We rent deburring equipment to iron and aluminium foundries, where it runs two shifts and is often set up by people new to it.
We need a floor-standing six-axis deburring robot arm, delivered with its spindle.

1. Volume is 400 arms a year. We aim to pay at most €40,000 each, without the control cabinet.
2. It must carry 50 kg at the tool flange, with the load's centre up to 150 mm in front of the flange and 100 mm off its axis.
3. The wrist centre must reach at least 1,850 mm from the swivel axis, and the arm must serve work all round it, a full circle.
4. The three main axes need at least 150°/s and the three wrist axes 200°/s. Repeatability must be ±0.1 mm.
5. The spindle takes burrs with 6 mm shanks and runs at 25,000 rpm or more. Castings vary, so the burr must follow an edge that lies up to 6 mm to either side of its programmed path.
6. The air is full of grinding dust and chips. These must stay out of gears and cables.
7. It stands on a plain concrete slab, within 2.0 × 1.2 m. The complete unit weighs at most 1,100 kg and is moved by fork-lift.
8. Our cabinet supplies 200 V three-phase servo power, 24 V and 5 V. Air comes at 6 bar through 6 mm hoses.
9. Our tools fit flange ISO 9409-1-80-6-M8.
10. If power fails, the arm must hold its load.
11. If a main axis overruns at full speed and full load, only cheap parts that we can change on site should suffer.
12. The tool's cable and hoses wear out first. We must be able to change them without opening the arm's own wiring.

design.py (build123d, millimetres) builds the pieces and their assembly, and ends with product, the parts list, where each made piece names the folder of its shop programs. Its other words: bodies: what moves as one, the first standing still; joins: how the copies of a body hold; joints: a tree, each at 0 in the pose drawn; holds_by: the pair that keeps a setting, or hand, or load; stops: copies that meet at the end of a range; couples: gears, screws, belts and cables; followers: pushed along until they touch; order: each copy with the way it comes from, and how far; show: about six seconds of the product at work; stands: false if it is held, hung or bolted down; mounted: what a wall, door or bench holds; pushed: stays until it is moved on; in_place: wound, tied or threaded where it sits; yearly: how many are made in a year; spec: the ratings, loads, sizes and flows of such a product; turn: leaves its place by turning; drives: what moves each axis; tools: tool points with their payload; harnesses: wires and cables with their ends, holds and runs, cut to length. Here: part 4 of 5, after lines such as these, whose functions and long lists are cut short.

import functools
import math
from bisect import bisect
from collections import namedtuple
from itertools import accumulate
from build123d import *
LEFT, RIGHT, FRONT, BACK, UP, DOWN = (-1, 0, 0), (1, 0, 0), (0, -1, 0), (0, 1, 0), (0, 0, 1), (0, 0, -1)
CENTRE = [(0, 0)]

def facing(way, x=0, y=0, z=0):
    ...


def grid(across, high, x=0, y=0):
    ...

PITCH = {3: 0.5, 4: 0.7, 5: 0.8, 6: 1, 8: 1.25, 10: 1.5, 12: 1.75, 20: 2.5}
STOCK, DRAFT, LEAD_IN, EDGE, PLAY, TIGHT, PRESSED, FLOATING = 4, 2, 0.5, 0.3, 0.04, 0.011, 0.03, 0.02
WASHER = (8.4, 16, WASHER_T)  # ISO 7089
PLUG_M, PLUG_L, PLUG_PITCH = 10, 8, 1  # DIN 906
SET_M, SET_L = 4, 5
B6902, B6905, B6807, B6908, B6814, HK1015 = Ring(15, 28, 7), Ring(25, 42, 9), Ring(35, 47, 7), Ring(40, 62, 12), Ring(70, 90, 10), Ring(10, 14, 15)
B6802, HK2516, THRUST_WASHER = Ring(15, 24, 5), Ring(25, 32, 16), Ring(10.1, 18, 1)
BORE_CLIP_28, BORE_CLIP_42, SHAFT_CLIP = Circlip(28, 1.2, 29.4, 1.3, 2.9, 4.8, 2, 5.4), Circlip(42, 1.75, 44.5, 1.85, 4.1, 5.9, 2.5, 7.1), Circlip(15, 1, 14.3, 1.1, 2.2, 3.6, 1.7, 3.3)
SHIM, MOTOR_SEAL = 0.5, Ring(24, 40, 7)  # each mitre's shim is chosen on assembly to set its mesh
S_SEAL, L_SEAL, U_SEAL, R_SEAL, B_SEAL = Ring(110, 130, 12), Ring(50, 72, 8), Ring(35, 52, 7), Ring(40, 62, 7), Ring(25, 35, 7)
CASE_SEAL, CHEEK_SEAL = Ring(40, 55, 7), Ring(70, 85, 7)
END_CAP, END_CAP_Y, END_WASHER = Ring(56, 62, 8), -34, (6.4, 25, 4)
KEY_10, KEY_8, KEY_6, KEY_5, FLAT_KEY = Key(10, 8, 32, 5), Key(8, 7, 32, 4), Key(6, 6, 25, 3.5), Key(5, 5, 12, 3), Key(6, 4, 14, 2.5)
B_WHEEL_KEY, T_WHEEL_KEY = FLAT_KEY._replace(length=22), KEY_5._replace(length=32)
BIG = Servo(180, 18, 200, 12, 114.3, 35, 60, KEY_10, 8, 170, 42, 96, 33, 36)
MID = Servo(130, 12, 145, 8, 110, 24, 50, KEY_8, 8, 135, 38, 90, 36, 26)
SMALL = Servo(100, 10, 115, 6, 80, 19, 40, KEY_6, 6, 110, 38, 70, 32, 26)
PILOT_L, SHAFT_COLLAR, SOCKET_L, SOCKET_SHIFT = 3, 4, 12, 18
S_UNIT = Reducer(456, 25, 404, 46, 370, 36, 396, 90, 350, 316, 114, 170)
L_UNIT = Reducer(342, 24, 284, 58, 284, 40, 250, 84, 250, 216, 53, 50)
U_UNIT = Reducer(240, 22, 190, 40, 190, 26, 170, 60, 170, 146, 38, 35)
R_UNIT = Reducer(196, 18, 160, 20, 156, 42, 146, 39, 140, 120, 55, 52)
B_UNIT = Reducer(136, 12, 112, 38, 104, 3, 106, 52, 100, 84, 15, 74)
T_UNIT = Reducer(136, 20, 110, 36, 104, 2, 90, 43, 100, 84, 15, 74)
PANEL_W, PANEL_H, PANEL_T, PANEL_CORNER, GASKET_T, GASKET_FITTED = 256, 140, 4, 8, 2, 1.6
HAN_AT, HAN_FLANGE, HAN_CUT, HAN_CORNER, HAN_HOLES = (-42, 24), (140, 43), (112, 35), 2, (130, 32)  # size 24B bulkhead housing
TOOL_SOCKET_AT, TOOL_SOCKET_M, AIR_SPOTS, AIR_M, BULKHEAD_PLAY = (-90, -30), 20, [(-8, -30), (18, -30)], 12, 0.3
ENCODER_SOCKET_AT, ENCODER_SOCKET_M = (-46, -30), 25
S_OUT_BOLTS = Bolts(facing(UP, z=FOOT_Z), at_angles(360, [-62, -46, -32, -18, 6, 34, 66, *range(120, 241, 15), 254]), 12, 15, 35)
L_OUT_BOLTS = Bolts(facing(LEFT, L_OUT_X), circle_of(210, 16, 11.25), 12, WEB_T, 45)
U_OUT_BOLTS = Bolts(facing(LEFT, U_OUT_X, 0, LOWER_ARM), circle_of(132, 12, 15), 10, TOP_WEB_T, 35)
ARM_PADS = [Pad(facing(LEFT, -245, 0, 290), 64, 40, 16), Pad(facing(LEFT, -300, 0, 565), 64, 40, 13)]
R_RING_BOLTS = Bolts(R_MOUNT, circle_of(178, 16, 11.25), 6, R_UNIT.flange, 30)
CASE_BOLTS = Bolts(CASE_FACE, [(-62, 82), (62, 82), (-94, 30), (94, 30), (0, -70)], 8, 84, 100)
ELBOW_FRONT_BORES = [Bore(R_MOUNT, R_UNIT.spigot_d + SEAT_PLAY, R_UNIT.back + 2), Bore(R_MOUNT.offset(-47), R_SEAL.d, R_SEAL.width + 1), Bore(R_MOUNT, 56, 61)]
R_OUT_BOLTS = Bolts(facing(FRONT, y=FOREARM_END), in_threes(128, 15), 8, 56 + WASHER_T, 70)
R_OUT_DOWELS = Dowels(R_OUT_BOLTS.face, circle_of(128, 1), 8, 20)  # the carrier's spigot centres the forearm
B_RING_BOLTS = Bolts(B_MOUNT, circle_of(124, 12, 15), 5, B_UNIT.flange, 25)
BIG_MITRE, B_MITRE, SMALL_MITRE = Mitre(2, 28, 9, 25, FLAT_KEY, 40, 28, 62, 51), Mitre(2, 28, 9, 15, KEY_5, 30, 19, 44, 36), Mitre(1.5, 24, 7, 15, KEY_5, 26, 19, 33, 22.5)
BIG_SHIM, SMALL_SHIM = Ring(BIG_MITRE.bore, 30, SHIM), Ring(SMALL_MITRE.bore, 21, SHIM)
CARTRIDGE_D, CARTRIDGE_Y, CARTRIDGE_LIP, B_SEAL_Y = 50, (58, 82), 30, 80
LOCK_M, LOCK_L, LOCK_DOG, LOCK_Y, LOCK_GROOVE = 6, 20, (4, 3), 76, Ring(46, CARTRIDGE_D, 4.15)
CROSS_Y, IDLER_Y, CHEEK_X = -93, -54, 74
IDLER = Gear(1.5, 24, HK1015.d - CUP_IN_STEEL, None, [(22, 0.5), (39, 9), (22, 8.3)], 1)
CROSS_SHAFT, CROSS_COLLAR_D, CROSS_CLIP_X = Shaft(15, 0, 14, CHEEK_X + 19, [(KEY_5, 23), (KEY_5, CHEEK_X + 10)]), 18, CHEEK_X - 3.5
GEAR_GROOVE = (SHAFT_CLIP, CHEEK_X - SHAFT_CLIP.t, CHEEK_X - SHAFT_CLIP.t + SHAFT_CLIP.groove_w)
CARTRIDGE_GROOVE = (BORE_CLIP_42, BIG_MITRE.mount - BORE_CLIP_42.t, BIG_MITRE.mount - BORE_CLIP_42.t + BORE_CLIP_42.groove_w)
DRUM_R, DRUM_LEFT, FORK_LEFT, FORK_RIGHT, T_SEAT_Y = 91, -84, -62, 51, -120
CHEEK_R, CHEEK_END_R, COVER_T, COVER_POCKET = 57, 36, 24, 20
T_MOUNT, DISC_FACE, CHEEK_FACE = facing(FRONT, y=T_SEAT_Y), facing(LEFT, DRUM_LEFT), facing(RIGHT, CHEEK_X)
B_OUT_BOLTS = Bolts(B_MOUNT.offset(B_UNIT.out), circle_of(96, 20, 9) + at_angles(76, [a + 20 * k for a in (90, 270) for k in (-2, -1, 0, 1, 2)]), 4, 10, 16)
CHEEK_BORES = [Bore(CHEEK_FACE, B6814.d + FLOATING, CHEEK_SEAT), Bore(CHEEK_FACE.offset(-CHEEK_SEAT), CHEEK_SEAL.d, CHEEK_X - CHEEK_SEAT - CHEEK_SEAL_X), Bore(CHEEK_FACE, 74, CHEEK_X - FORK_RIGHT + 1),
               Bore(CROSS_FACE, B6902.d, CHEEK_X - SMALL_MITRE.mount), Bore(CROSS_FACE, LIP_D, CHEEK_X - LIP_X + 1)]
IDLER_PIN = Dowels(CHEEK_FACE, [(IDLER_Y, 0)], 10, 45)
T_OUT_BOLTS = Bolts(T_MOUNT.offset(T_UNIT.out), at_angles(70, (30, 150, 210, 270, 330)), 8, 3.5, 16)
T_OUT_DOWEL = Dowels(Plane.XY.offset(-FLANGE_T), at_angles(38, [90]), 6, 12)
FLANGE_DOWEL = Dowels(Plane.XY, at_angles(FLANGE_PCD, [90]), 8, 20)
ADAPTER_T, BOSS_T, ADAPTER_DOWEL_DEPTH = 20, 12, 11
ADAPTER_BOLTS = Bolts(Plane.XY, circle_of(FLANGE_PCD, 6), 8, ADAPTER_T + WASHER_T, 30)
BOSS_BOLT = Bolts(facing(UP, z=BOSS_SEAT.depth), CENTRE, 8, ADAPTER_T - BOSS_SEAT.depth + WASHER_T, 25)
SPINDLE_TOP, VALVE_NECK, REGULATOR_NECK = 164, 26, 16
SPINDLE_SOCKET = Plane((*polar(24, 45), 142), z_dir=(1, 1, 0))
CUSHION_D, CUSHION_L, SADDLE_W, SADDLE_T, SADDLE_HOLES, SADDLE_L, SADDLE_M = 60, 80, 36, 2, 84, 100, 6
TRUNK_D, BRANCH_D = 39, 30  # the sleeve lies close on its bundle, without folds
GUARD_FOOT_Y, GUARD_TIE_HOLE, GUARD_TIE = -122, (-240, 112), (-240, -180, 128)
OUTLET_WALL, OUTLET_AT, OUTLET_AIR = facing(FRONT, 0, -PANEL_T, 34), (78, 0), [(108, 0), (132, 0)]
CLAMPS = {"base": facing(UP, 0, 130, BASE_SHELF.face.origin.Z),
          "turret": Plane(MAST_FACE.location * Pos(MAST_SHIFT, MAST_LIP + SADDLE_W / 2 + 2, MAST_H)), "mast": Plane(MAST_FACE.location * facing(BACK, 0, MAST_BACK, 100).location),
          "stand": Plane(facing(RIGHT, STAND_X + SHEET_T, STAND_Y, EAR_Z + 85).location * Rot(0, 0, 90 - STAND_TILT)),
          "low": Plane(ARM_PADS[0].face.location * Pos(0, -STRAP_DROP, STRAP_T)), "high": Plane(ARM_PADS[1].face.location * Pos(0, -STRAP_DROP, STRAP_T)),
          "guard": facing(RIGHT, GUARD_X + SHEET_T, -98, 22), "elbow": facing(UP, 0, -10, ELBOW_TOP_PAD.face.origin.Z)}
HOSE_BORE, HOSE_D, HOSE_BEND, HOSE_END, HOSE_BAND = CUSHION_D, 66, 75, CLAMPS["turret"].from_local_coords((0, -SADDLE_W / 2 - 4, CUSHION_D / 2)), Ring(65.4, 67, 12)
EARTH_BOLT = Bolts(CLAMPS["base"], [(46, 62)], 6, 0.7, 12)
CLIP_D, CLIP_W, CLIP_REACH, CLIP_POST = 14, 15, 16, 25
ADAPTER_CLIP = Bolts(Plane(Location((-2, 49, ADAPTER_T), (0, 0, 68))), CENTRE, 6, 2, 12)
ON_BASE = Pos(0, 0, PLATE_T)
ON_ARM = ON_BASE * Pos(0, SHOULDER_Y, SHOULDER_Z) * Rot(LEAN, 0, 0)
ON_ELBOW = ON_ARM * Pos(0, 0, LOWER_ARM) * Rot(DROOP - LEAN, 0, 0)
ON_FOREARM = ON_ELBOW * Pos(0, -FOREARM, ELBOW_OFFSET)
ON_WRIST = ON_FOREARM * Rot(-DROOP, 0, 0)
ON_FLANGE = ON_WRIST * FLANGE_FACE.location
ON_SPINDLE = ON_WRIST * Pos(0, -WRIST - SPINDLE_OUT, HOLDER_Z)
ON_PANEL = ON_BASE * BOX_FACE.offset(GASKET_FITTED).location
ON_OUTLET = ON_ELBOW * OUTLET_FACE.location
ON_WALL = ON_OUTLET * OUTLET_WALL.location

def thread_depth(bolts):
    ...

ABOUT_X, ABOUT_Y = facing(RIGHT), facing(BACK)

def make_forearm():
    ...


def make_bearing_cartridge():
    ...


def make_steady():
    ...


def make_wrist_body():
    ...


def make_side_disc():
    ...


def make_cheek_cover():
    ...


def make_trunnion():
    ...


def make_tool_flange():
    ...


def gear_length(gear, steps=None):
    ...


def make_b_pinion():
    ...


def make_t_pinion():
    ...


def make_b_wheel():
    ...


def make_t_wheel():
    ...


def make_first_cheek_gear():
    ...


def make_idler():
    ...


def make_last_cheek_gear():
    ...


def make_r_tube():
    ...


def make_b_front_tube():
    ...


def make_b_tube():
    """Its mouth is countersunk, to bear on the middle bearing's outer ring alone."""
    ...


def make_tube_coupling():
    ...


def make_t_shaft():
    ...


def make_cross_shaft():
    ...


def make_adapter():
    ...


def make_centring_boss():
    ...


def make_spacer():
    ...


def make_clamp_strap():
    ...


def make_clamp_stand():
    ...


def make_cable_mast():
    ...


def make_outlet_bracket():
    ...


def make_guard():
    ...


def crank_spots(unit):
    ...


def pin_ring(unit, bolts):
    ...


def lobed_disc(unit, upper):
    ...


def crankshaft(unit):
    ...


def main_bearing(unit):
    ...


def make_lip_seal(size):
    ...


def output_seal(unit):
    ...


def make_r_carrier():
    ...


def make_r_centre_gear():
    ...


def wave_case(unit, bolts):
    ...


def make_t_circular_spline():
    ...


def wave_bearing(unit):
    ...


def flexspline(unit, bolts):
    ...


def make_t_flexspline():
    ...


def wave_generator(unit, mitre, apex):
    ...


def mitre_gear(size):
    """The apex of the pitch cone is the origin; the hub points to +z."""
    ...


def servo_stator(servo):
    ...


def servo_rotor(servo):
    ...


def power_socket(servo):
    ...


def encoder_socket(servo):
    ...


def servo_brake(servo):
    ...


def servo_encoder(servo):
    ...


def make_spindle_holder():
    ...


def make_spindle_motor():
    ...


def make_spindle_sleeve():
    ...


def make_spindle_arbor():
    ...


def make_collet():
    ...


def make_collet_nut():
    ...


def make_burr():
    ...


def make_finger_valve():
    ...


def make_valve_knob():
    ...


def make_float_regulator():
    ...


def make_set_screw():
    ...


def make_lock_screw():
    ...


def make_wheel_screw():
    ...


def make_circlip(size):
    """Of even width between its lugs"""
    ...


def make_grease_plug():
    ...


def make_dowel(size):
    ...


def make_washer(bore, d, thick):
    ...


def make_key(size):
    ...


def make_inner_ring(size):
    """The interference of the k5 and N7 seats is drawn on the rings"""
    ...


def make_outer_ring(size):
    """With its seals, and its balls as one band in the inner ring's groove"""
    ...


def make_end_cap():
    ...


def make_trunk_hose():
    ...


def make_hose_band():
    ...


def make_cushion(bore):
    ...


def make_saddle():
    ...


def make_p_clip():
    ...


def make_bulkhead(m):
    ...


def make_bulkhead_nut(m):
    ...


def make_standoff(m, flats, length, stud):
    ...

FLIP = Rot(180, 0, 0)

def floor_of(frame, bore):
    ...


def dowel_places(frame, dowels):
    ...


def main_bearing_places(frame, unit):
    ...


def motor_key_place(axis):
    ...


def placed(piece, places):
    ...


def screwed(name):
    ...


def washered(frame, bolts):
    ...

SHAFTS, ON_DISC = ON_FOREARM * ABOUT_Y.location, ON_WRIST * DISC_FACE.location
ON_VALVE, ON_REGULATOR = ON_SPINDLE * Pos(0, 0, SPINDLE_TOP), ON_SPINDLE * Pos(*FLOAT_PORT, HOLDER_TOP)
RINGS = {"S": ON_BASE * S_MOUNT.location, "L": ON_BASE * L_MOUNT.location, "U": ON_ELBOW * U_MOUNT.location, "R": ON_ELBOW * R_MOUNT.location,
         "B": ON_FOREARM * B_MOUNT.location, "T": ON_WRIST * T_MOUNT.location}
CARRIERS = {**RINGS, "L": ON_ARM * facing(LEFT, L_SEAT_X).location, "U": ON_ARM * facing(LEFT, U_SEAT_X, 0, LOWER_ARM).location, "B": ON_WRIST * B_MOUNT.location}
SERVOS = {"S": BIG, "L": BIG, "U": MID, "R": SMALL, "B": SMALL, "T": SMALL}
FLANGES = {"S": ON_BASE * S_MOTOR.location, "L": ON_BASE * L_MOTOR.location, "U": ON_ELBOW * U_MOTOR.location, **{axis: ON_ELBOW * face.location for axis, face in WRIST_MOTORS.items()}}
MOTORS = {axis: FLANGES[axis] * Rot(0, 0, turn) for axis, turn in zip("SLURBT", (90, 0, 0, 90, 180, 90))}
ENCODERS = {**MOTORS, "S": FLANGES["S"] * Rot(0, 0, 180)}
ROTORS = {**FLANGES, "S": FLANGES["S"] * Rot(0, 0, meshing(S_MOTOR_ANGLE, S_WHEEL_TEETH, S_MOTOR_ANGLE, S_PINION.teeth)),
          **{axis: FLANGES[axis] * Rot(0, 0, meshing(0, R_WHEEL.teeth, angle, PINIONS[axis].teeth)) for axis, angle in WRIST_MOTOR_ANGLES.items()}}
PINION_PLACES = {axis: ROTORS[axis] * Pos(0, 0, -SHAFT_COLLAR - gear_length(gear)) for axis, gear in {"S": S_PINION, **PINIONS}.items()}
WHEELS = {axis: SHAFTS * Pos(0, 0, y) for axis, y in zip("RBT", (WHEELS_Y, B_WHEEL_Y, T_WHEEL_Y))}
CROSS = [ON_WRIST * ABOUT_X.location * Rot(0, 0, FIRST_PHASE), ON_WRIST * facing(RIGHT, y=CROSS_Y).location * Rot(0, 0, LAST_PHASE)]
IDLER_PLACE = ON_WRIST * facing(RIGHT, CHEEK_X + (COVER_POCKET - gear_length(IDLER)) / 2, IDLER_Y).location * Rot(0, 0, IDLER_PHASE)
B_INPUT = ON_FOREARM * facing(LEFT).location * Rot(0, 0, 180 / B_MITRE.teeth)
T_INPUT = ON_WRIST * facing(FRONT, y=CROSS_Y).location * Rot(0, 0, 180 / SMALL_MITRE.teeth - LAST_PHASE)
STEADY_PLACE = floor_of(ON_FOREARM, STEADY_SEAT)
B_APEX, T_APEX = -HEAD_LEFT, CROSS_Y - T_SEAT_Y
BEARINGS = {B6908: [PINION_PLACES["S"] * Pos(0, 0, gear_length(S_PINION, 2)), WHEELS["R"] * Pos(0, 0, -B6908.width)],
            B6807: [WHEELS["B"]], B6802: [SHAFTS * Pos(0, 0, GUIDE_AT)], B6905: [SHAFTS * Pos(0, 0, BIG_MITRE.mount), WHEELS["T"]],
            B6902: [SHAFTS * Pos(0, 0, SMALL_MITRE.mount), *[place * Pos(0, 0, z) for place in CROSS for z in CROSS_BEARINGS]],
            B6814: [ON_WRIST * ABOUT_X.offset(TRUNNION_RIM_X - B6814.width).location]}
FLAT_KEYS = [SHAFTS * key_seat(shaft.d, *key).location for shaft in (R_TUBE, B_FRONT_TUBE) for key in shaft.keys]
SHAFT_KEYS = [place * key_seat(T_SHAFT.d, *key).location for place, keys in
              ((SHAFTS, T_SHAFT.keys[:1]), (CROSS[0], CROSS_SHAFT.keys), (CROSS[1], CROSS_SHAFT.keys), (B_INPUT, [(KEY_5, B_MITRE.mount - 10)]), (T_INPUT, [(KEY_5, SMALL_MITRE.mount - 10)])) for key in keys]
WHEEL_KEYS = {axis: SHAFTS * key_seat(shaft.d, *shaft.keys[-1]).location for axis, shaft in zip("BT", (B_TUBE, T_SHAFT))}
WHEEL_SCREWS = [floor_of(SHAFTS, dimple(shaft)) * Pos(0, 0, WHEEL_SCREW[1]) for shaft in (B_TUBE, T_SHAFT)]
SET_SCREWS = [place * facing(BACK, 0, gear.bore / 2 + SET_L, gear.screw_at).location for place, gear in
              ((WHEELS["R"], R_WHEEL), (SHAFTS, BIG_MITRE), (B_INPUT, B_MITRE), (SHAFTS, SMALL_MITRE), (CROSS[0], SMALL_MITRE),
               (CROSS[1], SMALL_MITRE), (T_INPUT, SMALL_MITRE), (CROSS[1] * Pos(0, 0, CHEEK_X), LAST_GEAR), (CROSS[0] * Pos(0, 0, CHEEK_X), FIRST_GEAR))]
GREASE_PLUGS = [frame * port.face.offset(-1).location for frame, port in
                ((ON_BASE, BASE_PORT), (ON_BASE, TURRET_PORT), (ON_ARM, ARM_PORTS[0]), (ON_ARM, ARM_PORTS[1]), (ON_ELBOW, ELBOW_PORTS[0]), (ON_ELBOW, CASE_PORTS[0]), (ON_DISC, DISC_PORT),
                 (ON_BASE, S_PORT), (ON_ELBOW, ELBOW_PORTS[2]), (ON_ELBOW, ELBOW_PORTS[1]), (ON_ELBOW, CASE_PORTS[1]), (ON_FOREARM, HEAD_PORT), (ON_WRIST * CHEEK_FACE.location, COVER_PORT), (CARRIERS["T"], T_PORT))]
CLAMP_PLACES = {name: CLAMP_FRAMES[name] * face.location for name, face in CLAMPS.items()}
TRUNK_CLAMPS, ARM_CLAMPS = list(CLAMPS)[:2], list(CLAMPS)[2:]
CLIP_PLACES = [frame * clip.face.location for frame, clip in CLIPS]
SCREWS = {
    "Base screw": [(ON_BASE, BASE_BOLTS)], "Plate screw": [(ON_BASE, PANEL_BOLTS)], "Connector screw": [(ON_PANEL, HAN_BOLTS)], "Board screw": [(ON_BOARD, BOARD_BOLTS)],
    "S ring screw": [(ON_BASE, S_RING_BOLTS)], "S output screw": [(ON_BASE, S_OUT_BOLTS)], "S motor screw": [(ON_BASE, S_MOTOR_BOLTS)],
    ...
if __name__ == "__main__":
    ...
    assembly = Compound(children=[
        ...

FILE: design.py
        ROTORS["B"] * servo_rotor(SERVOS["B"]),  # B motor rotor-1
        MOTORS["B"] * servo_brake(SERVOS["B"]),  # B motor brake-1
        ENCODERS["B"] * servo_encoder(SERVOS["B"]),  # B motor encoder-1
        motor_key_place("B") * make_key(SERVOS["B"].key),  # B motor key-1
        PINION_PLACES["B"] * make_b_pinion(),  # B pinion-1
        *screwed("B pinion screw"),  # B pinion screw
        WHEELS["B"] * make_b_wheel(),  # B wheel-1
        WHEEL_KEYS["B"] * make_key(B_WHEEL_KEY),  # B wheel key-1
        MOTORS["T"] * servo_stator(SERVOS["T"]),  # T motor stator-1
        ROTORS["T"] * servo_rotor(SERVOS["T"]),  # T motor rotor-1
        MOTORS["T"] * servo_brake(SERVOS["T"]),  # T motor brake-1
        ENCODERS["T"] * servo_encoder(SERVOS["T"]),  # T motor encoder-1
        motor_key_place("T") * make_key(SERVOS["T"].key),  # T motor key-1
        PINION_PLACES["T"] * make_t_pinion(),  # T pinion-1
        *screwed("T pinion screw"),  # T pinion screw
        WHEELS["T"] * make_t_wheel(),  # T wheel-1
        WHEEL_KEYS["T"] * make_key(T_WHEEL_KEY),  # T wheel key-1
        *placed(make_wheel_screw(), WHEEL_SCREWS),  # Wheel screw
        *placed(make_washer(*END_WASHER), [PINION_PLACES[axis] * FLIP for axis in "RBT"]),  # Pinion washer
        *screwed("Wrist motor screw"),  # Wrist motor screw
        *placed(make_lip_seal(MOTOR_SEAL), [FLANGES[axis] * Pos(0, 0, MOTOR_SEAL.width - PILOT_L) * FLIP for axis in "RBT"]),  # Wrist motor seal
        RINGS["R"] * pin_ring(R_UNIT, R_RING_BOLTS),  # R pin ring-1
        *placed(main_bearing(R_UNIT), main_bearing_places(RINGS["R"], R_UNIT)),  # R main bearing
        RINGS["R"] * Pos(0, 0, R_UNIT.front) * FLIP * output_seal(R_UNIT),  # R output seal-1
        CARRIERS["R"] * make_r_carrier(),  # R carrier-1
        CARRIERS["R"] * lobed_disc(R_UNIT, False),  # R inner disc-1
        CARRIERS["R"] * lobed_disc(R_UNIT, True),  # R outer disc-1
        *placed(crankshaft(R_UNIT), [CARRIERS["R"] * Pos(spot) for spot in crank_spots(R_UNIT)]),  # R crankshaft
        *screwed("R ring screw"),  # R ring screw
        *screwed("R output screw"),  # R output screw
        *washered(ON_FOREARM, R_OUT_BOLTS),  # Forearm washer
        dowel_places(ON_FOREARM, R_OUT_DOWELS)[0] * make_dowel(R_OUT_DOWELS),  # Forearm dowel-1
        SHAFTS * make_r_centre_gear(),  # R centre gear-1
        floor_of(ON_ELBOW, ELBOW_FRONT_BORES[1]) * make_lip_seal(R_SEAL),  # R input seal-1
        SHAFTS * make_r_tube(),  # R tube-1
        SHAFTS * make_b_tube(),  # B tube-1
        SHAFTS * make_tube_coupling(),  # Tube coupling-1
        SHAFTS * make_b_front_tube(),  # B front tube-1
        SHAFTS * make_t_shaft(),  # T shaft-1
        ON_FOREARM * make_forearm(),  # Forearm-1
        SHAFTS * make_bearing_cartridge(),  # Bearing cartridge-1
        SHAFTS * Pos(0, 0, CARTRIDGE_GROOVE[1]) * make_circlip(BORE_CLIP_42),  # Cartridge circlip-1
        ON_FOREARM * facing(DOWN, 0, LOCK_Y, -LOCK_GROOVE.bore / 2 - LOCK_L).location * make_lock_screw(),  # Lock screw-1
        SHAFTS * Pos(0, 0, B_SEAL_Y) * FLIP * make_lip_seal(B_SEAL),  # B tube seal-1
        ON_FOREARM * facing(FRONT, y=END_CAP_Y).location * make_end_cap(),  # End cap-1
        STEADY_PLACE * make_steady(),  # Steady-1
        STEADY_PLACE * make_washer(HK2516.bore + PLAY, HK2516.d, HK2516.width),  # Steady bearing-1
        SHAFTS * mitre_gear(BIG_MITRE),  # B driving mitre-1
        B_INPUT * mitre_gear(B_MITRE),  # B driven mitre-1
        *placed(mitre_gear(SMALL_MITRE), [SHAFTS, *CROSS, T_INPUT]),  # T mitre
        SHAFTS * Pos(0, 0, BIG_MITRE.mount - SHIM) * make_washer(*BIG_SHIM),  # Large shim-1
        *placed(make_washer(*SMALL_SHIM), [*[place * Pos(0, 0, SMALL_MITRE.mount - SHIM) for place in (SHAFTS, *CROSS, T_INPUT)], B_INPUT * Pos(0, 0, B_MITRE.mount - SHIM)]),  # Shim
        ON_WRIST * make_wrist_body(),  # Wrist body-1
        floor_of(ON_WRIST, CHEEK_BORES[1]) * make_lip_seal(CHEEK_SEAL),  # Cheek seal-1
        RINGS["B"] * wave_case(B_UNIT, B_RING_BOLTS),  # B circular spline-1
        RINGS["B"] * wave_bearing(B_UNIT),  # B crossed roller bearing-1
        CARRIERS["B"] * flexspline(B_UNIT, B_OUT_BOLTS),  # B flexspline-1
        B_INPUT * Pos(0, 0, B_APEX) * wave_generator(B_UNIT, B_MITRE, B_APEX),  # B wave generator-1
        *screwed("B ring screw"),  # B ring screw
        *screwed("B output screw"),  # B output screw
        ON_DISC * make_side_disc(),  # Side disc-1
        *screwed("Disc screw"),  # Disc screw
        ON_FOREARM * ABOUT_X.location * make_trunnion(),  # Trunnion-1
        *screwed("Trunnion screw"),  # Trunnion screw
        *placed(make_cross_shaft(), CROSS),  # Cross shaft
        *placed(make_circlip(BORE_CLIP_28), [place * Pos(0, 0, CROSS_CLIP_X) for place in CROSS]),  # Bore circlip
        *placed(make_circlip(SHAFT_CLIP), [place * Pos(0, 0, GEAR_GROOVE[1]) for place in CROSS]),  # Shaft circlip
        CROSS[0] * Pos(0, 0, CHEEK_X) * make_first_cheek_gear(),  # First cheek gear-1
        IDLER_PLACE * make_idler(),  # Idler-1
        CROSS[1] * Pos(0, 0, CHEEK_X) * make_last_cheek_gear(),  # Last cheek gear-1
        ON_WRIST * facing(RIGHT, FORK_RIGHT, IDLER_Y).location * make_dowel(IDLER_PIN),  # Idler pin-1
        IDLER_PLACE * Pos(0, 0, (gear_length(IDLER) - HK1015.width) / 2) * make_washer(HK1015.bore + PLAY, HK1015.d, HK1015.width),  # Needle bearing-1
        *placed(make_washer(*THRUST_WASHER), [ON_WRIST * CHEEK_FACE.location * Pos(IDLER_Y, 0, z) for z in (0, COVER_POCKET - THRUST_WASHER.width)]),  # Thrust washer
        ON_WRIST * CHEEK_FACE.location * make_cheek_cover(),  # Cheek cover-1
        *screwed("Cover screw"),  # Cover screw
        *placed(make_inner_ring(B6908), BEARINGS[B6908]),  # Inner ring 6908
        *placed(make_outer_ring(B6908), BEARINGS[B6908]),  # Outer ring 6908
        *placed(make_inner_ring(B6807), BEARINGS[B6807]),  # Inner ring 6807
        *placed(make_outer_ring(B6807), BEARINGS[B6807]),  # Outer ring 6807
        *placed(make_inner_ring(B6802), BEARINGS[B6802]),  # Inner ring 6802
        *placed(make_outer_ring(B6802), BEARINGS[B6802]),  # Outer ring 6802
        *placed(make_inner_ring(B6905), BEARINGS[B6905]),  # Inner ring 6905
        *placed(make_outer_ring(B6905), BEARINGS[B6905]),  # Outer ring 6905
        *placed(make_inner_ring(B6902), BEARINGS[B6902]),  # Inner ring 6902
        *placed(make_outer_ring(B6902), BEARINGS[B6902]),  # Outer ring 6902
        *placed(make_inner_ring(B6814), BEARINGS[B6814]),  # Inner ring 6814
        *placed(make_outer_ring(B6814), BEARINGS[B6814]),  # Outer ring 6814
        *placed(make_key(FLAT_KEY), FLAT_KEYS),  # Flat key
        *placed(make_key(KEY_5), SHAFT_KEYS),  # Shaft key
        *placed(make_set_screw(), SET_SCREWS),  # Set screw
        RINGS["T"] * make_t_circular_spline(),  # T circular spline-1
        RINGS["T"] * wave_bearing(T_UNIT),  # T crossed roller bearing-1
        CARRIERS["T"] * make_t_flexspline(),  # T flexspline-1
        T_INPUT * Pos(0, 0, T_APEX) * wave_generator(T_UNIT, SMALL_MITRE, T_APEX),  # T wave generator-1
        *screwed("T ring screw"),  # T ring screw
        *screwed("T output screw"),  # T output screw
        ON_FLANGE * make_tool_flange(),  # Tool flange-1
        dowel_places(ON_FLANGE, FLANGE_DOWEL)[0] * make_dowel(FLANGE_DOWEL),  # Flange dowel-1
        dowel_places(ON_FLANGE, T_OUT_DOWEL)[0] * make_dowel(T_OUT_DOWEL),  # T output dowel-1
        *placed(make_grease_plug(), GREASE_PLUGS),  # Grease plug
        ON_FLANGE * make_adapter(),  # Adapter-1
        ON_FLANGE * BOSS_BOLT.face.location * make_centring_boss(),  # Centring boss-1
        *screwed("Adapter screw"),  # Adapter screw
        *screwed("Boss screw"),  # Boss screw
        *placed(make_washer(*WASHER), [ON_FLANGE * Pos(x, y, ADAPTER_T) for x, y in ADAPTER_BOLTS.spots + CENTRE]),  # Adapter washer
        ON_FLANGE * make_spacer(),  # Spacer-1
        *screwed("Spacer screw"),  # Spacer screw
        *screwed("Holder screw"),  # Holder screw
        ON_SPINDLE * make_spindle_holder(),  # Spindle holder-1
        ON_SPINDLE * make_spindle_motor(),  # Spindle motor-1
        ON_SPINDLE * make_spindle_sleeve(),  # Spindle sleeve-1
        ON_SPINDLE * make_spindle_arbor(),  # Spindle arbor-1
        ON_SPINDLE * make_collet(),  # Collet-1
        ON_SPINDLE * make_collet_nut(),  # Collet nut-1
        ON_SPINDLE * make_burr(),  # Burr-1
        ON_VALVE * make_finger_valve(),  # Finger valve-1
        ON_VALVE * facing(FRONT, 0, -10, VALVE_NECK + 13).location * make_valve_knob(),  # Valve knob-1
        ON_REGULATOR * make_float_regulator(),  # Float regulator-1
        ON_BASE * make_cable_mast(),  # Cable mast-1
        *screwed("Mast screw"),  # Mast screw
        ON_BASE * make_trunk_hose(),  # Trunk hose-1
        ON_BASE * facing(FRONT, *HOSE_END).offset(2).location * make_hose_band(),  # Hose band-1
        ON_OUTLET * make_outlet_bracket(),  # Outlet bracket-1
        *screwed("Outlet screw"),  # Outlet screw
        ON_WALL * Pos(OUTLET_AT) * make_bulkhead(TOOL_SOCKET_M),  # Tool outlet-1
        ON_WALL * Pos(*OUTLET_AT, -PANEL_T) * FLIP * make_bulkhead_nut(TOOL_SOCKET_M),  # Tool outlet nut-1
        *placed(make_bulkhead(AIR_M), [ON_WALL * Pos(spot) for spot in OUTLET_AIR]),  # Air outlet
        *placed(make_bulkhead_nut(AIR_M), [ON_WALL * Pos(*spot, -PANEL_T) * FLIP for spot in OUTLET_AIR]),  # Air outlet nut
        ON_BASE * make_clamp_stand(),  # Clamp stand-1
        *screwed("Stand screw"),  # Stand screw
        *placed(make_clamp_strap(), [ON_ARM * pad.face.location for pad in ARM_PADS]),  # Clamp strap
        *screwed("Strap screw"),  # Strap screw
        ON_ELBOW * make_guard(),  # Guard-1
        *screwed("Guard screw"),  # Guard screw
        *placed(make_cushion(TRUNK_D), [CLAMP_PLACES[name] for name in TRUNK_CLAMPS]),  # Trunk cushion
        *placed(make_cushion(BRANCH_D), [CLAMP_PLACES[name] for name in ARM_CLAMPS]),  # Arm cushion
        *placed(make_saddle(), CLAMP_PLACES.values()),  # Saddle
        *screwed("Saddle screw"),  # Saddle screw
        ON_FLANGE * ADAPTER_CLIP.face.location * make_standoff(ADAPTER_CLIP.m, 10, CLIP_POST, 10),  # Clip post-1
        *screwed("Earth stud"),  # Earth stud
        ON_BASE * EARTH_BOLT.face.location * Pos(EARTH_BOLT.spots[0]) * make_washer(6.4, 11, EARTH_BOLT.grip),  # Earth washer-1
        *placed(make_p_clip(), CLIP_PLACES),  # Hose clip
        *screwed("Clip screw"),  # Clip screw
    ])


# Product

GREY, BLACK, YELLOW = "#b4b8aa paint", "black paint", "#f0dc28 paint"
IRON, LIGHT_ALLOY, MILD, GEAR_STEEL, PLATE_ALLOY = "ductile iron", "aluminium A356", "mild steel S235", "case-hardening steel 16MnCr5", "aluminium 6061-T6"
STRUCTURAL = "structural steel S355"


def point(frame, x=0, y=0, z=0):
    return [round(v, 3) for v in (frame * Pos(x, y, z)).position]


def way(frame, x=0, y=0, z=1):
    return [round(v, 6) for v in ((frame * Pos(x, y, z)).position - frame.position).normalized()]


def some(name, *numbers):
    return [f"{name}-{k}" for k in numbers]


def each(*names):
    """Every copy of these pieces."""
    return [f"{name}-{k + 1}" for name in names for k in range(COUNTS.get(name, 1))]


def made(name, material, finish, **more):
    return {name: {"folder": name.lower().replace(" ", "_"), "material": material, "finish": finish, **more}}


def bought(name, sold_as, material, finish, grams, **more):
    return {name: {"bought": sold_as, "material": material, "finish": finish, "grams": grams, **more}}


def thread(m, start, end, male=False, pitch=None):
    return {"male": male, "d": m, "pitch": pitch or PITCH[m], "from": list(start), "to": list(end)}


def output_threads(unit, bolts, less=0):
    return [thread(bolts.m, (x, y, unit.out), (x, y, unit.out - thread_depth(bolts) + less)) for x, y in bolts.spots]


def cycloidal_pieces(axis, unit, bolts, kg):
    sold_as = REDUCERS[axis]
    return {**bought(f"{axis} pin ring", sold_as, "steel", GREY, 350 * kg), **bought(f"{axis} main bearing", sold_as, "bearing steel", "ground steel", 22 * kg),
            **bought(f"{axis} output seal", sold_as, "rubber FKM", "black rubber", 3 * kg), **bought(f"{axis} carrier", sold_as, "steel", "blackened steel", 475 * kg, threads=output_threads(unit, bolts, 1)),
            **bought(f"{axis} inner disc", sold_as, "bearing steel", "ground steel", 55 * kg), **bought(f"{axis} outer disc", sold_as, "bearing steel", "ground steel", 55 * kg),
            **bought(f"{axis} crankshaft", sold_as, "steel", "ground steel", 6 * kg)}


def wave_pieces(axis, unit, bolts, kg, *ports):
    sold_as = REDUCERS[axis]
    return {**bought(f"{axis} circular spline", sold_as, "steel", GREY, 480 * kg), **bought(f"{axis} crossed roller bearing", sold_as, "bearing steel", "ground steel", 50 * kg),
            **bought(f"{axis} flexspline", sold_as, "steel", "ground steel", 370 * kg, threads=[*output_threads(unit, bolts), *ports]), **bought(f"{axis} wave generator", sold_as, "steel", "ground steel", 100 * kg)}


def motor_pieces(axis):
    servo = SERVOS[axis]
    sold_as, kg = MOTOR_TYPES[servo]
    return {**bought(f"{axis} motor stator", sold_as, "steel", BLACK, 560 * kg), **bought(f"{axis} motor brake", sold_as, "steel", BLACK, 170 * kg),
            **bought(f"{axis} motor rotor", sold_as, "steel", "ground steel", 250 * kg, threads=[thread(servo.end_m, (0, 0, -servo.shaft), (0, 0, 3 * servo.end_m - servo.shaft))]),
            **bought(f"{axis} motor encoder", sold_as, "aluminium", BLACK, 20 * kg), **key_piece(f"{axis} motor key", servo.key)}


def key_piece(name, key):
    return bought(name, f"parallel key DIN 6885 A {key.width} x {key.height} x {key.length}", "steel", "steel", round(0.0075 * key.width * key.height * key.length))


def seal_piece(name, seal):
    return bought(name, f"rotary shaft seal {seal.bore} x {seal.d} x {seal.width}, type A, fkm", "rubber FKM", "black rubber", round(seal.d * seal.width / 22))


def bearing_pieces(number, size, grams):
    sold_as = f"sealed ball bearing {number} 2RS, {size.bore} x {size.d} x {size.width}"
    return {**bought(f"Inner ring {number}", sold_as, "bearing steel", "ground steel", round(0.35 * grams)), **bought(f"Outer ring {number}", sold_as, "bearing steel", "ground steel", round(0.65 * grams))}


def circlip_piece(name, size):
    kind = "bore circlip DIN 472" if size.groove_d > size.d else "shaft circlip DIN 471"
    return bought(name, f"{kind} {size.d} x {size.t}, groove {size.groove_d} x {size.groove_w}", "spring steel", "blackened steel", round(0.02 * size.d * size.t * size.width, 1), flexible=True)


def buffer_piece(name, d, height, m):
    return bought(name, f"urethane stop buffer {d} x {height} with M{m} stud", "rubber", "black rubber", round(d * height / 18), threads=[thread(m, (0, 0, 0), (0, 0, -2.5 * m), True)])


def dog_point_piece(name, m, length, dog):
    return bought(name, f"dog-point set screw ISO 4028 M{m} x {length}", "steel", "blackened steel", round(m * m * length / 240), threads=[thread(m, (0, 0, 0), (0, 0, dog[1] - length), True)])


def bulkhead_pieces(name, sold_as, m, pitch, grams):
    return {**bought(name, sold_as, "brass", "nickel", grams, threads=[thread(m, (0, 0, 0), (0, 0, -14), True, pitch)]),
            **bought(f"{name} nut", f"panel lock nut M{m} x {pitch}", "brass", "nickel", round(grams / 8), threads=[thread(m, (0, 0, 0), (0, 0, 4), False, pitch)])}


def standoff_piece(name, finish, m, length, stud):
    return bought(name, f"hexagon standoff M{m} x {length}, male and female", "steel", finish, round(m * m * length / 55),
                  threads=[thread(m, (0, 0, 0), (0, 0, -stud), True), thread(m, (0, 0, length), (0, 0, length - 2 * m - 1))])


def ring_parts(axis):
    return each(f"{axis} pin ring", f"{axis} main bearing", f"{axis} output seal") if axis in "SLUR" else each(f"{axis} circular spline", f"{axis} crossed roller bearing")


def carrier_parts(axis):
    return each(f"{axis} carrier", f"{axis} inner disc", f"{axis} outer disc", f"{axis} crankshaft") if axis in "SLUR" else each(f"{axis} flexspline")


def stator_parts(*axes):
    seals = [k + 1 for k, axis in enumerate("RBT") if axis in axes]
    return each(*[f"{axis} motor {part}" for axis in axes for part in ("stator", "brake", "encoder")]) + some("Wrist motor seal", *seals)


def rotor_parts(axis):
    return each(f"{axis} motor rotor", f"{axis} motor key")


def hinge(name, on, moves, frame, limits=None, now=0, axis=UP):
    return {"name": name, "type": "hinge", "on": on, "moves": moves, "at": point(frame), "axis": way(frame, *axis), **({"range": [limit - now for limit in limits]} if limits else {})}


def runs(body, on, frame):
    return hinge(body, on, body, frame)


def geared(follows, drive, ratio, follower, driver, **more):
    return {"follows": follows, "drive": drive, "ratio": ratio, "between": [follower, driver], **more}


def put(copies, frame=None, axis=UP, travel=60):
    return {"put": copies, **({"from": way(frame, *axis), "travel": travel} if frame is not None else {})}


def hooked(copies, frame, lift, aside):
    """Comes in from the side, and then down the frame's z."""
    return {"put": copies, "path": [point(Rot(*frame.orientation), 0, 0, lift), point(Rot(*frame.orientation), *aside)]}


def tighten(name, *numbers, group=0):
    frame, bolts = SCREWS[name][group]
    return put(some(name, *numbers) or each(name), frame * bolts.face.location, UP, bolts.length + 30)


def bench(name, steps, frame, axis=UP, travel=150):
    return [{"group": name, "steps": steps}, put([f"@{name}"], frame, axis, travel)]


def bearing(number, k):
    return [f"Inner ring {number}-{k}", f"Outer ring {number}-{k}"]


def flat_key(k):
    return put(some("Flat key", k), FLAT_KEYS[k - 1], UP, 10)


def shaft_key(k):
    return put(some("Shaft key", k), SHAFT_KEYS[k - 1], UP, 10)


def set_screw(k):
    return put(some("Set screw", k), SET_SCREWS[k - 1], UP, 30)


def fit_wheel(axis):
    k = "BT".index(axis)
    return [hooked(each(f"{axis} wheel key"), WHEEL_KEYS[axis], 4, (50, 0)),
            *bench(f"{axis} wheel", [put(each(f"{axis} wheel")), put((bearing(6807, 1), bearing(6905, 2))[k], SHAFTS, DOWN)], SHAFTS, UP, 90), put(some("Wheel screw", k + 1), WHEEL_SCREWS[k], UP, 40)]


def shim(k, frame):
    return put(some("Shim", k), frame, DOWN)


def plugs(*numbers):
    return [put(some("Grease plug", k), GREASE_PLUGS[k - 1], UP, 20) for k in numbers]


def fit_motor(axis):
    gear, screw = (f"{axis} input gear", f"{axis} gear screw") if axis in "LU" else (f"{axis} pinion", f"{axis} pinion screw")
    washer = [put(some("Pinion washer", "RBT".index(axis) + 1), ROTORS[axis], DOWN)] if axis in "RBT" else []
    # the S pinion takes its bearing under the press, before it goes on the motor
    on_shaft = bench(gear, [put(each(gear)), put(bearing(6908, 1), ROTORS[axis], DOWN)], ROTORS[axis], DOWN, 80) if axis == "S" else [put(each(gear), ROTORS[axis], DOWN, 80)]
    steps = [put(stator_parts(axis) + each(f"{axis} motor rotor")), put(each(f"{axis} motor key"), motor_key_place(axis), UP, 15), *on_shaft, *washer, tighten(screw)]
    return bench(f"{axis} motor", steps, ROTORS[axis], UP, 260)


def fit_clamp(name):
    k, place = list(CLAMPS).index(name), CLAMP_PLACES[name]
    screws = hooked(some("Saddle screw", 2 * k + 1, 2 * k + 2), place, 20, (0, -200)) if name == "guard" else tighten("Saddle screw", 2 * k + 1, 2 * k + 2, group=k)
    return [put([CUSHIONS[name]], place, UP, 30), put(some("Saddle", k + 1), place, UP, 34), screws]


def clamp_parts(*names):
    return [copy for name in names for k in [list(CLAMPS).index(name)] for copy in (CUSHIONS[name], f"Saddle-{k + 1}", *some("Saddle screw", 2 * k + 1, 2 * k + 2))]


COUNTS = {**{name: sum(len(bolts.spots) for _, bolts in sets) for name, sets in SCREWS.items()},
          **{f"{axis} {part}": count for axis in "SLUR" for part, count in (("main bearing", 2), ("crankshaft", 3))},
          **dict.fromkeys(("Base dowel", "Turret dowel", "Case dowel", "Air inlet", "Air inlet nut", "Air outlet", "Air outlet nut", "Clamp strap", "S needle bearing", "Thrust washer", "Elbow buffer"), 2),
          "Standoff": 4, "Adapter washer": 7, "Case washer": len(CASE_BOLTS.spots), "Forearm washer": len(R_OUT_BOLTS.spots)}
CUSHIONS = {**{name: f"Trunk cushion-{k + 1}" for k, name in enumerate(TRUNK_CLAMPS)}, **{name: f"Arm cushion-{k + 1}" for k, name in enumerate(ARM_CLAMPS)}}
DARK_SCREWS = [name for name in SCREWS if name.split()[-2] in ("motor", "pinion", "gear", "bracket", "Spacer", "Holder") or name[:2] in ("S ", "L ", "U ")]
RATIOS = {"S": 60, "L": 121, "U": 121, "R": 61, "B": 80, "T": 80}
REDUCERS = {"S": "hollow cycloidal reducer, size 320, 60 to 1, 3136 N m", "L": "cycloidal reducer, size 320, 121 to 1, 3136 N m", "U": "cycloidal reducer, size 125, 121 to 1, 1225 N m",
            "R": "hollow cycloidal reducer, size 35, 61 to 1, 340 N m", "B": "strain wave reducer, unit 32 with input shaft, grease way and wide output, 80 to 1, 217 N m mean, peak 395",
            "T": "strain wave reducer, unit 32 with input shaft and grease way, 80 to 1, 217 N m mean, peak 395"}
MOTOR_TYPES = {BIG: ("AC servo motor 200 V 4.4 kW 33.6 A, 28.4 N m, peak 71, 4000 rpm at most, 24 V brake, absolute encoder", 24), MID: ("AC servo motor 200 V 2 kW 16.7 A, 12.7 N m, peak 32, 4000 rpm at most, 24 V brake, absolute encoder", 11),
               SMALL: ("AC servo motor 200 V 1.1 kW 5.7 A, 3.5 N m, peak 10.5, 5000 rpm at most, 24 V brake, absolute encoder, shaft oil seal", 5.5)}
SPINDLE, VALVE = "floating deburring spindle with brushless motor 200 V 500 W, 30000 rpm, air-centred gimbal, ER11 collet and nut", "push-in finger valve, M5 to 6 mm"


def socket(copy, kind, place, **more):
    return {"on": copy, "by": kind, "at": point(place), "out": way(place), **more}


def contacts(copy, spot, depth, pins, rows, pitch):
    place, columns = ON_PANEL * Pos(*spot, -depth) * FLIP, math.ceil(pins / rows)
    return socket(copy, "ferrule", place, pins={str(k + 1): point(place, (k // rows - (columns - 1) / 2) * pitch, (k % rows - (rows - 1) / 2) * pitch) for k in range(pins)})


def hold(copy, place):
    return {"by": copy, "at": point(place), "along": way(place, *BACK)}


def led(frame, *spots):
    return [point(frame, *spot) for spot in spots]


def covered(cover, *via):
    return {"via": list(via), "cover": cover}


def motor_wires(k, axis):
    size, amps, _ = PHASES[SERVOS[axis]]
    cores = [("U", f"{size} mm2 silicone flex red", amps), ("V", f"{size} mm2 silicone flex white", amps), ("PE", f"{size} mm2 silicone flex green-yellow", 0),
             ("BRAKE+", "1.5 mm2 silicone flex brown", 0.8), ("BRAKE-", "1.5 mm2 silicone flex black", 0.8), ("W", f"{size} mm2 silicone flex blue", amps)]
    brake = 4 * len(SERVOS) + 2 * k
    inlets = (4 * k + 1, 4 * k + 2, 4 * k + 4, brake + 1, brake + 2, 4 * k + 3)
    return [[f"{axis}_{net}", f"power.{inlets[pin]}", f"{axis} motor.{pin + 1}", wire, load] for pin, (net, wire, load) in enumerate(cores)]


def encoder_cable(axis):
    cores = [("+5V", "red", 0.1), ("GND", "black", 0.1), ("VBAT", "orange", 0.001), ("GND", "brown", 0.001), (f"{axis}_D+", "blue", 0.02), (f"{axis}_D-", "white", 0.02), ("FG", "screen", 0)]
    return {"kind": "6x0.14 screened robot cable, twisted pairs", "d": 5.5, "from": f"{axis} port", "to": f"{axis} encoder",
            "cores": [[net, str(pin + 1), str(pin + 1), colour, amps] for pin, (net, colour, amps) in enumerate(cores)]}


def air_hoses(*ends):
    return [{"kind": "black PU hose 6x4", "d": 6, "from": start, "to": end} for start, end in ends]


def solder_cups(copy, place):
    return socket(copy, "solder", place, pins={str(k + 1): point(place, *spot) for k, spot in enumerate(grid(5, 5))})


SPINDLE_CORES = [("U", "red", 2), ("V", "white", 2), ("W", "blue", 2), ("PE", "green-yellow", 0)]

PHASES = {BIG: (10, 33.6, "M40 6"), MID: (4, 16.7, "M23 6"), SMALL: (2.5, 5.7, "M23 6")}  # mm2, amps at the rated torque, plug
WRAP, TOOL_SLACK = "grey sleeve", [280, *led(ON_BASE, (15, 275, 50), (-45, 235, 42)), "base"]
ANGLED = {"S": {"exit": way(ON_BASE, *BACK)}}  # an angled plug keeps this encoder's cable clear of the lower arm's lug
LINK_NETS = ["+5V_IN", "GND", "+5V_IN", "GND", *[f"{axis}_D{pole}" for axis in SERVOS for pole in "+-"], "FG"]
LINK_CORES = [("red", 0.3), ("black", 0.3)] * 2 + [("blue", 0.02), ("white", 0.02)] * len(SERVOS) + [("screen", 0)]
# The cabinet is left out. Its stop button drops the contactors of the 200 V and the brakes' 24 V.
# 200 V three-phase, one servo amplifier an axis, each with its earth: S and L 33.6 A (peak 84) on 10 mm2 and U 16.7 A (42) on 4 mm2, by the power connector's 40 A contacts 1 to 12;
# R, B and T 5.7 A (17) on 2.5 mm2, by its 16 A contacts
# 24 V, one brake relay an axis, by the power connector: 0.8 A a brake on 1.5 mm2
# 5 V 0.6 A and six RS-485 pairs from the axis controller, by the encoder socket and the encoder board; 3.6 V from the board's cell when the 5 V is off
# FG: the encoders' screens meet on the board, and go on to the base by its standoffs and to the cabinet by the link's screen
# 200 V 2 A from the spindle's inverter, by the tool socket and the outlet on the elbow, on 1.5 mm2 with an earth of 2.5 mm2 (0.08 ohm to the spindle)
# 6 bar of air to cool and seal the spindle, and 0 to 4.2 bar to centre it
HARNESSES = [
    {"name": "Encoder link", "after": "Board screw-1",
     "ends": {"cabinet": contacts("Encoder socket-1", ENCODER_SOCKET_AT, 14, len(LINK_NETS), 4, 3.5), "board": {"board": "Encoder board-1", "ref": "J1"}},
     "runs": [["cabinet", 220, *led(ON_PANEL, (-30, -32, -75), (10, -32, -92), (55, -32, -70)), "board"]],
     "cables": [{"kind": "16x0.14 screened cable, twisted pairs", "d": 7.5, "from": "cabinet", "to": "board",
                 "cores": [[net, str(k + 1), str(k + 1), colour, amps] for k, (net, (colour, amps)) in enumerate(zip(LINK_NETS, LINK_CORES))]}]},
    {"name": "Arm", "after": "Gasket-1",
     "ends": {"power": contacts("Panel connector-1", HAN_AT, 16, 37, 3, 8),
              "earth": {"on": "Earth stud-1", "by": "ring M6", "at": point(ON_BASE * EARTH_BOLT.face.location, *EARTH_BOLT.spots[0]), "out": way(ON_BASE, 1, 4, 0), "row": list(UP)},
              "tool": solder_cups("Tool socket-1", ON_PANEL * Pos(*TOOL_SOCKET_AT, -14) * FLIP),
              **{f"air {k + 1}": socket(f"Air inlet-{k + 1}", "fitting", ON_PANEL * Pos(*spot, -14) * FLIP) for k, spot in enumerate(AIR_SPOTS)},
              **{f"{axis} port": {"board": "Encoder board-1", "ref": f"J{k + 2}", "keyed": f"marked {axis}"} for k, axis in enumerate(SERVOS)},
              **{f"{axis} motor": socket(f"{axis} motor brake-1", PHASES[servo][2], MOTORS[axis] * power_socket(servo).location, keyed="by the length of its branch") for axis, servo in SERVOS.items()},
              **{f"{axis} encoder": socket(f"{axis} motor encoder-1", "M12 8", ENCODERS[axis] * encoder_socket(servo).location, keyed="by the length of its branch", **ANGLED.get(axis, {}))
                 for axis, servo in SERVOS.items()},
              "outlet": solder_cups("Tool outlet-1", ON_WALL * Pos(*OUTLET_AT, -14) * FLIP),
              **{f"outlet {k + 1}": socket(f"Air outlet-{k + 1}", "fitting", ON_WALL * Pos(*spot, -14) * FLIP) for k, spot in enumerate(OUTLET_AIR)}},
     "holds": {"tie": {"tie": "Guard-1", "at": point(ON_ELBOW, *GUARD_TIE), "along": way(ON_ELBOW, 1, 0, 0)},
               **{name: hold(CUSHIONS[name], place * Pos(0, 0, CUSHION_D / 2)) for name, place in CLAMP_PLACES.items()}},
     # the slack in the base lets the connector plate come out far enough to change the cell
     "runs": [covered("braid", "power", 255, *led(ON_BASE, (70, 250, 100), (10, 225, 85)), "base"), ["power", 190, point(ON_BASE, 98, 255, 40), "earth"],
              covered("sleeve", "tool", *TOOL_SLACK), ["air 1", *TOOL_SLACK], ["air 2", *TOOL_SLACK],
              *[[f"{axis} port", 310, *led(ON_BASE, (-90, 235, 100), (-45, 245, 85), (-10, 225, 60)), "base"] for axis in SERVOS],
              # through the cable tube and the hose the wires lie unbound and greased, so that each twists by itself: 290 degrees a metre at most, where the screened cables bear 360
              ["base", 840, *led(ON_BASE, (0, 25, 80), (0, 0, 150), (0, 0, 320), (11, 40, 412), (22, 80, 510), (22, 80, 610), (22, 102, 673)), "turret"],
              covered("sleeve", "turret", 350, *led(ON_BASE, (35, 315, 690), (90, 350, 672), (150, 315, 650)), "S motor"),
              ["turret", 350, *led(ON_BASE, (35, 280, 700), (70, 300, 703), (98, 255, 705), (80, 150, 697)), "S encoder"],
              covered("sleeve", "turret", 680, *led(ON_BASE, (55, 340, 665), (160, 360, 570), (245, 260, 525), (258, 150, 522)), "L motor"),
              ["turret", 700, *led(ON_BASE, (65, 315, 650), (190, 295, 570), (290, 140, 550)), "L encoder"],
              covered(WRAP, "turret", 295, point(ON_BASE, 12, 280, 660), "mast"),
              covered(WRAP, "mast", 520, *led(ON_BASE, (-45, 305, 355), (-140, 320, 325), (-240, 275, 335)), "stand"),
              covered(WRAP, "stand", 620, *led(ON_BASE, (-275, 0, 440), (-280, -130, 490), (-280, -135, 620)), "low"),
              covered(WRAP, "low", 285, "high"),
              covered(WRAP, "high", 820, *led(ON_ARM, (-350, 70, 620), (-360, 220, 720), (-345, 130, 800), (-330, 0, 760)), "guard"),
              covered(WRAP, "guard", 215, *led(ON_ELBOW, (-324, -125, 110), (-300, -165, 145)), "tie"),
              covered(WRAP, "tie", 460, *led(ON_ELBOW, (-180, -188, 160), (-140, -190, 230), (-100, -165, 320), (-30, -105, 370)), "elbow"),
              covered("sleeve", "elbow", 620, *led(ON_ELBOW, (90, 130, 360), (180, 190, 200), (212, 205, 40)), "U motor"),
              ["elbow", 620, *led(ON_ELBOW, (100, 110, 365), (210, 160, 200), (253, 165, 50)), "U encoder"],
              covered("sleeve", "elbow", 370, *led(ON_ELBOW, (-8, 150, 400), (-16, 260, 450)), "R motor"),
              ["elbow", 405, *led(ON_ELBOW, (15, 170, 385), (20, 300, 425)), "R encoder"],
              covered("sleeve", "elbow", 510, *led(ON_ELBOW, (70, 160, 360), (190, 260, 280), (230, 300, 210)), "B motor"),
              ["elbow", 530, *led(ON_ELBOW, (60, 200, 360), (160, 320, 280), (195, 344, 205)), "B encoder"],
              covered("sleeve", "elbow", 375, *led(ON_ELBOW, (-40, 160, 375), (-75, 275, 360)), "T motor"),
              ["elbow", 440, *led(ON_ELBOW, (-35, 180, 380), (-62, 325, 350)), "T encoder"],
              covered("sleeve", "elbow", 270, *led(ON_ELBOW, (10, 75, 378), (39, 105, 385), (74, 65, 378)), "outlet"),
              *[["elbow", 280 + 10 * k, *led(ON_ELBOW, (10, 75, 378), (x / 2, 105, 385), (x - 4, 65, 378)), f"outlet {k + 1}"] for k, (x, _) in enumerate(OUTLET_AIR)]],
     "wires": [*[wire for k, axis in enumerate(SERVOS) for wire in motor_wires(k, axis)], ["PE", "power.37", "earth.1", "10 mm2 flex green-yellow"],
               *[[f"SPINDLE_{net}", f"tool.{k + 1}", f"outlet.{k + 1}", f"{1.5 if amps else 2.5} mm2 silicone flex {colour}", amps] for k, (net, colour, amps) in enumerate(SPINDLE_CORES)]],
     "cables": [*[encoder_cable(axis) for axis in SERVOS], *air_hoses(("air 1", "outlet 1"), ("air 2", "outlet 2"))]},
    {"name": "Tool",
     "ends": {"outlet": socket("Tool outlet-1", "M17 4", ON_WALL * Pos(*OUTLET_AT, 16)),
              **{f"outlet {k + 1}": socket(f"Air outlet-{k + 1}", "fitting", ON_WALL * Pos(*spot, 16)) for k, spot in enumerate(OUTLET_AIR)},
              "spindle": socket("Spindle motor-1", "M12 power", ON_SPINDLE * SPINDLE_SOCKET.location, exit=way(ON_SPINDLE)),
              "valve": socket("Finger valve-1", "fitting", ON_VALVE * Pos(0, 0, VALVE_NECK + 38)), "regulator": socket("Float regulator-1", "fitting", ON_REGULATOR * Pos(0, 0, REGULATOR_NECK + 38))},
     "holds": {f"clip {k + 1}": hold(f"Hose clip-{k + 1}", place * Pos(CLIP_REACH, 0, CLIP_D / 2 + 2)) for k, place in enumerate(CLIP_PLACES)},
     "runs": [["outlet", 110, "clip 1"], ["outlet 1", 170, "clip 1"], ["outlet 2", 185, "clip 1"],
              # this loop serves the poses of deburring; near a whole turn of R or T it winds round the wrist and bends tighter than the lines are rated for
              covered("ties", "clip 1", 1900, *led(ON_FOREARM, (100, 700, 140), (130, 450, 70), (130, 280, -150)), *led(ON_WRIST, (30, 60, -300), (-110, -110, -150), (-105, -215, 30)), "clip 2"),
              ["clip 2", 400, *led(ON_SPINDLE, (70, 66, 172), (135, 65, 235), (75, 45, 290)), "spindle"],
              ["clip 2", 225, *led(ON_SPINDLE, (52, 30, 210), (35, 12, 275)), "valve"],
              ["clip 2", 150, *led(ON_SPINDLE, (32, 62, 165), (14, 54, 120)), "regulator"]],
     "cables": [{"kind": "4x1 screened robot cable", "d": 7.5, "from": "outlet", "to": "spindle",
                 "cores": [[f"SPINDLE_{net}", str(k + 1), str(k + 1), colour, amps] for k, (net, colour, amps) in enumerate(SPINDLE_CORES)]},
                *air_hoses(("outlet 1", "valve"), ("outlet 2", "regulator"))]},
]

product = {
    "name": "Six-axis deburring robot arm",
    "yearly": 400,
    "pieces": {
        **made("Floor plate", MILD, "#9a5f38 paint"), **made("Base", IRON, GREY), **made("Turret", IRON, GREY), **made("Lower arm", IRON, GREY),
        **made("Elbow housing", LIGHT_ALLOY, GREY), **made("Gear case", LIGHT_ALLOY, GREY), **made("Forearm", LIGHT_ALLOY, GREY), **made("Wrist body", IRON, GREY),
        **made("Side disc", "steel C45", GREY), **made("Cheek cover", PLATE_ALLOY, GREY), **made("Trunnion", "steel C45", "steel"), **made("Tool flange", "alloy steel 42CrMo4", "blackened steel"),
        **made("Cable tube", "steel C45", "blackened steel"), **made("Connector plate", MILD, GREY), **made("Gasket", "rubber NBR", "black rubber"), **made("Encoder board", "FR4", "green"),
        **made("Left bracket", STRUCTURAL, YELLOW), **made("Right bracket", STRUCTURAL, YELLOW),
        **made("Guard", STRUCTURAL, BLACK), **made("Clamp stand", MILD, BLACK), **made("Clamp strap", MILD, BLACK), **made("Cable mast", MILD, GREY), **made("Outlet bracket", MILD, BLACK),
        **made("S stop lever", STRUCTURAL, "blackened steel"), **made("Tube apron", "rubber NBR", "black rubber"), **made("Apron frame", MILD, GREY),
        **made("Bearing retainer", MILD, "blackened steel"), **made("Bearing cartridge", "steel C45", "steel"),
        **{name: made(name, GEAR_STEEL, "steel")[name] for name in ("S pinion", "R pinion", "B pinion", "T pinion", "R wheel", "B wheel", "T wheel", "First cheek gear", "Idler", "Last cheek gear")},
        **made("R tube", "steel C45", "ground steel"), **made("B tube", "steel C45", "ground steel"), **made("B front tube", "steel C45", "ground steel"),
        **made("Tube coupling", "alloy steel 42CrMo4", "steel"), **made("Steady", PLATE_ALLOY, "aluminium"),
        **made("T shaft", "alloy steel 42CrMo4", "ground steel"), **made("Cross shaft", "alloy steel 42CrMo4", "steel"),
        **made("Adapter", PLATE_ALLOY, "black anodised"), **made("Spacer", PLATE_ALLOY, "black anodised"), **made("Centring boss", "steel C45", "blackened steel"),
        **cycloidal_pieces("S", S_UNIT, S_OUT_BOLTS, 90), **cycloidal_pieces("L", L_UNIT, L_OUT_BOLTS, 44), **cycloidal_pieces("U", U_UNIT, U_OUT_BOLTS, 16), **cycloidal_pieces("R", R_UNIT, R_OUT_BOLTS, 9),
        **bought("S intermediate shaft", REDUCERS["S"], "steel", "ground steel", 900), **bought("S centre gear", REDUCERS["S"], "steel", "ground steel", 1400),
        **bought("S needle bearing", REDUCERS["S"], "bearing steel", "steel", 20), **bought("Wrist motor seal", MOTOR_TYPES[SMALL][0], "rubber FKM", "black rubber", 12),
        **bought("L input gear", REDUCERS["L"], "steel", "ground steel", 1200), **bought("U input gear", REDUCERS["U"], "steel", "ground steel", 950), **bought("R centre gear", REDUCERS["R"], "steel", "ground steel", 370),
        **wave_pieces("B", B_UNIT, B_OUT_BOLTS, 4), **wave_pieces("T", T_UNIT, T_OUT_BOLTS, 3, thread(PLUG_M, (0, 0, T_UNIT.out), (0, 0, T_UNIT.out - PLUG_L - 3), pitch=PLUG_PITCH)),
        **{name: piece for axis in SERVOS for name, piece in motor_pieces(axis).items()},
        **bought("B driving mitre", "hardened mitre gear, module 2, 28 teeth, bore 25", "steel", "steel", 260, threads=[thread(SET_M, (0, 12.5, BIG_MITRE.screw_at), (0, 20, BIG_MITRE.screw_at))]),
        **bought("B driven mitre", "hardened mitre gear, module 2, 28 teeth, bore 15", "steel", "steel", 170, threads=[thread(SET_M, (0, 7.5, B_MITRE.screw_at), (0, 15, B_MITRE.screw_at))]),
        **bought("T mitre", "hardened mitre gear, module 1.5, 24 teeth, bore 15", "steel", "steel", 60, threads=[thread(SET_M, (0, 7.5, SMALL_MITRE.screw_at), (0, 13, SMALL_MITRE.screw_at))]),
        **bearing_pieces(6908, B6908, 112), **bearing_pieces(6807, B6807, 29), **bearing_pieces(6905, B6905, 42), **bearing_pieces(6902, B6902, 16), **bearing_pieces(6814, B6814, 134),
        **bearing_pieces(6802, B6802, 7), **bought("Needle bearing", "drawn cup needle bearing HK1015, 10 x 14 x 15", "bearing steel", "steel", 6),
        **bought("Steady bearing", "sealed drawn cup needle bearing HK2516 2RS, 25 x 32 x 16", "bearing steel", "steel", 27),
        **circlip_piece("Bore circlip", BORE_CLIP_28), **circlip_piece("Cartridge circlip", BORE_CLIP_42), **circlip_piece("Shaft circlip", SHAFT_CLIP),
        **bought("Shim", "shim ring DIN 988 15 x 21 x 0.5", "steel", "steel", 0.7), **bought("Large shim", "precision shim ring 25 x 30 x 0.5", "steel", "steel", 0.8),
        **bought("Thrust washer", "bronze thrust washer 10 x 18 x 1", "phosphor bronze", "bronze", 1.5),
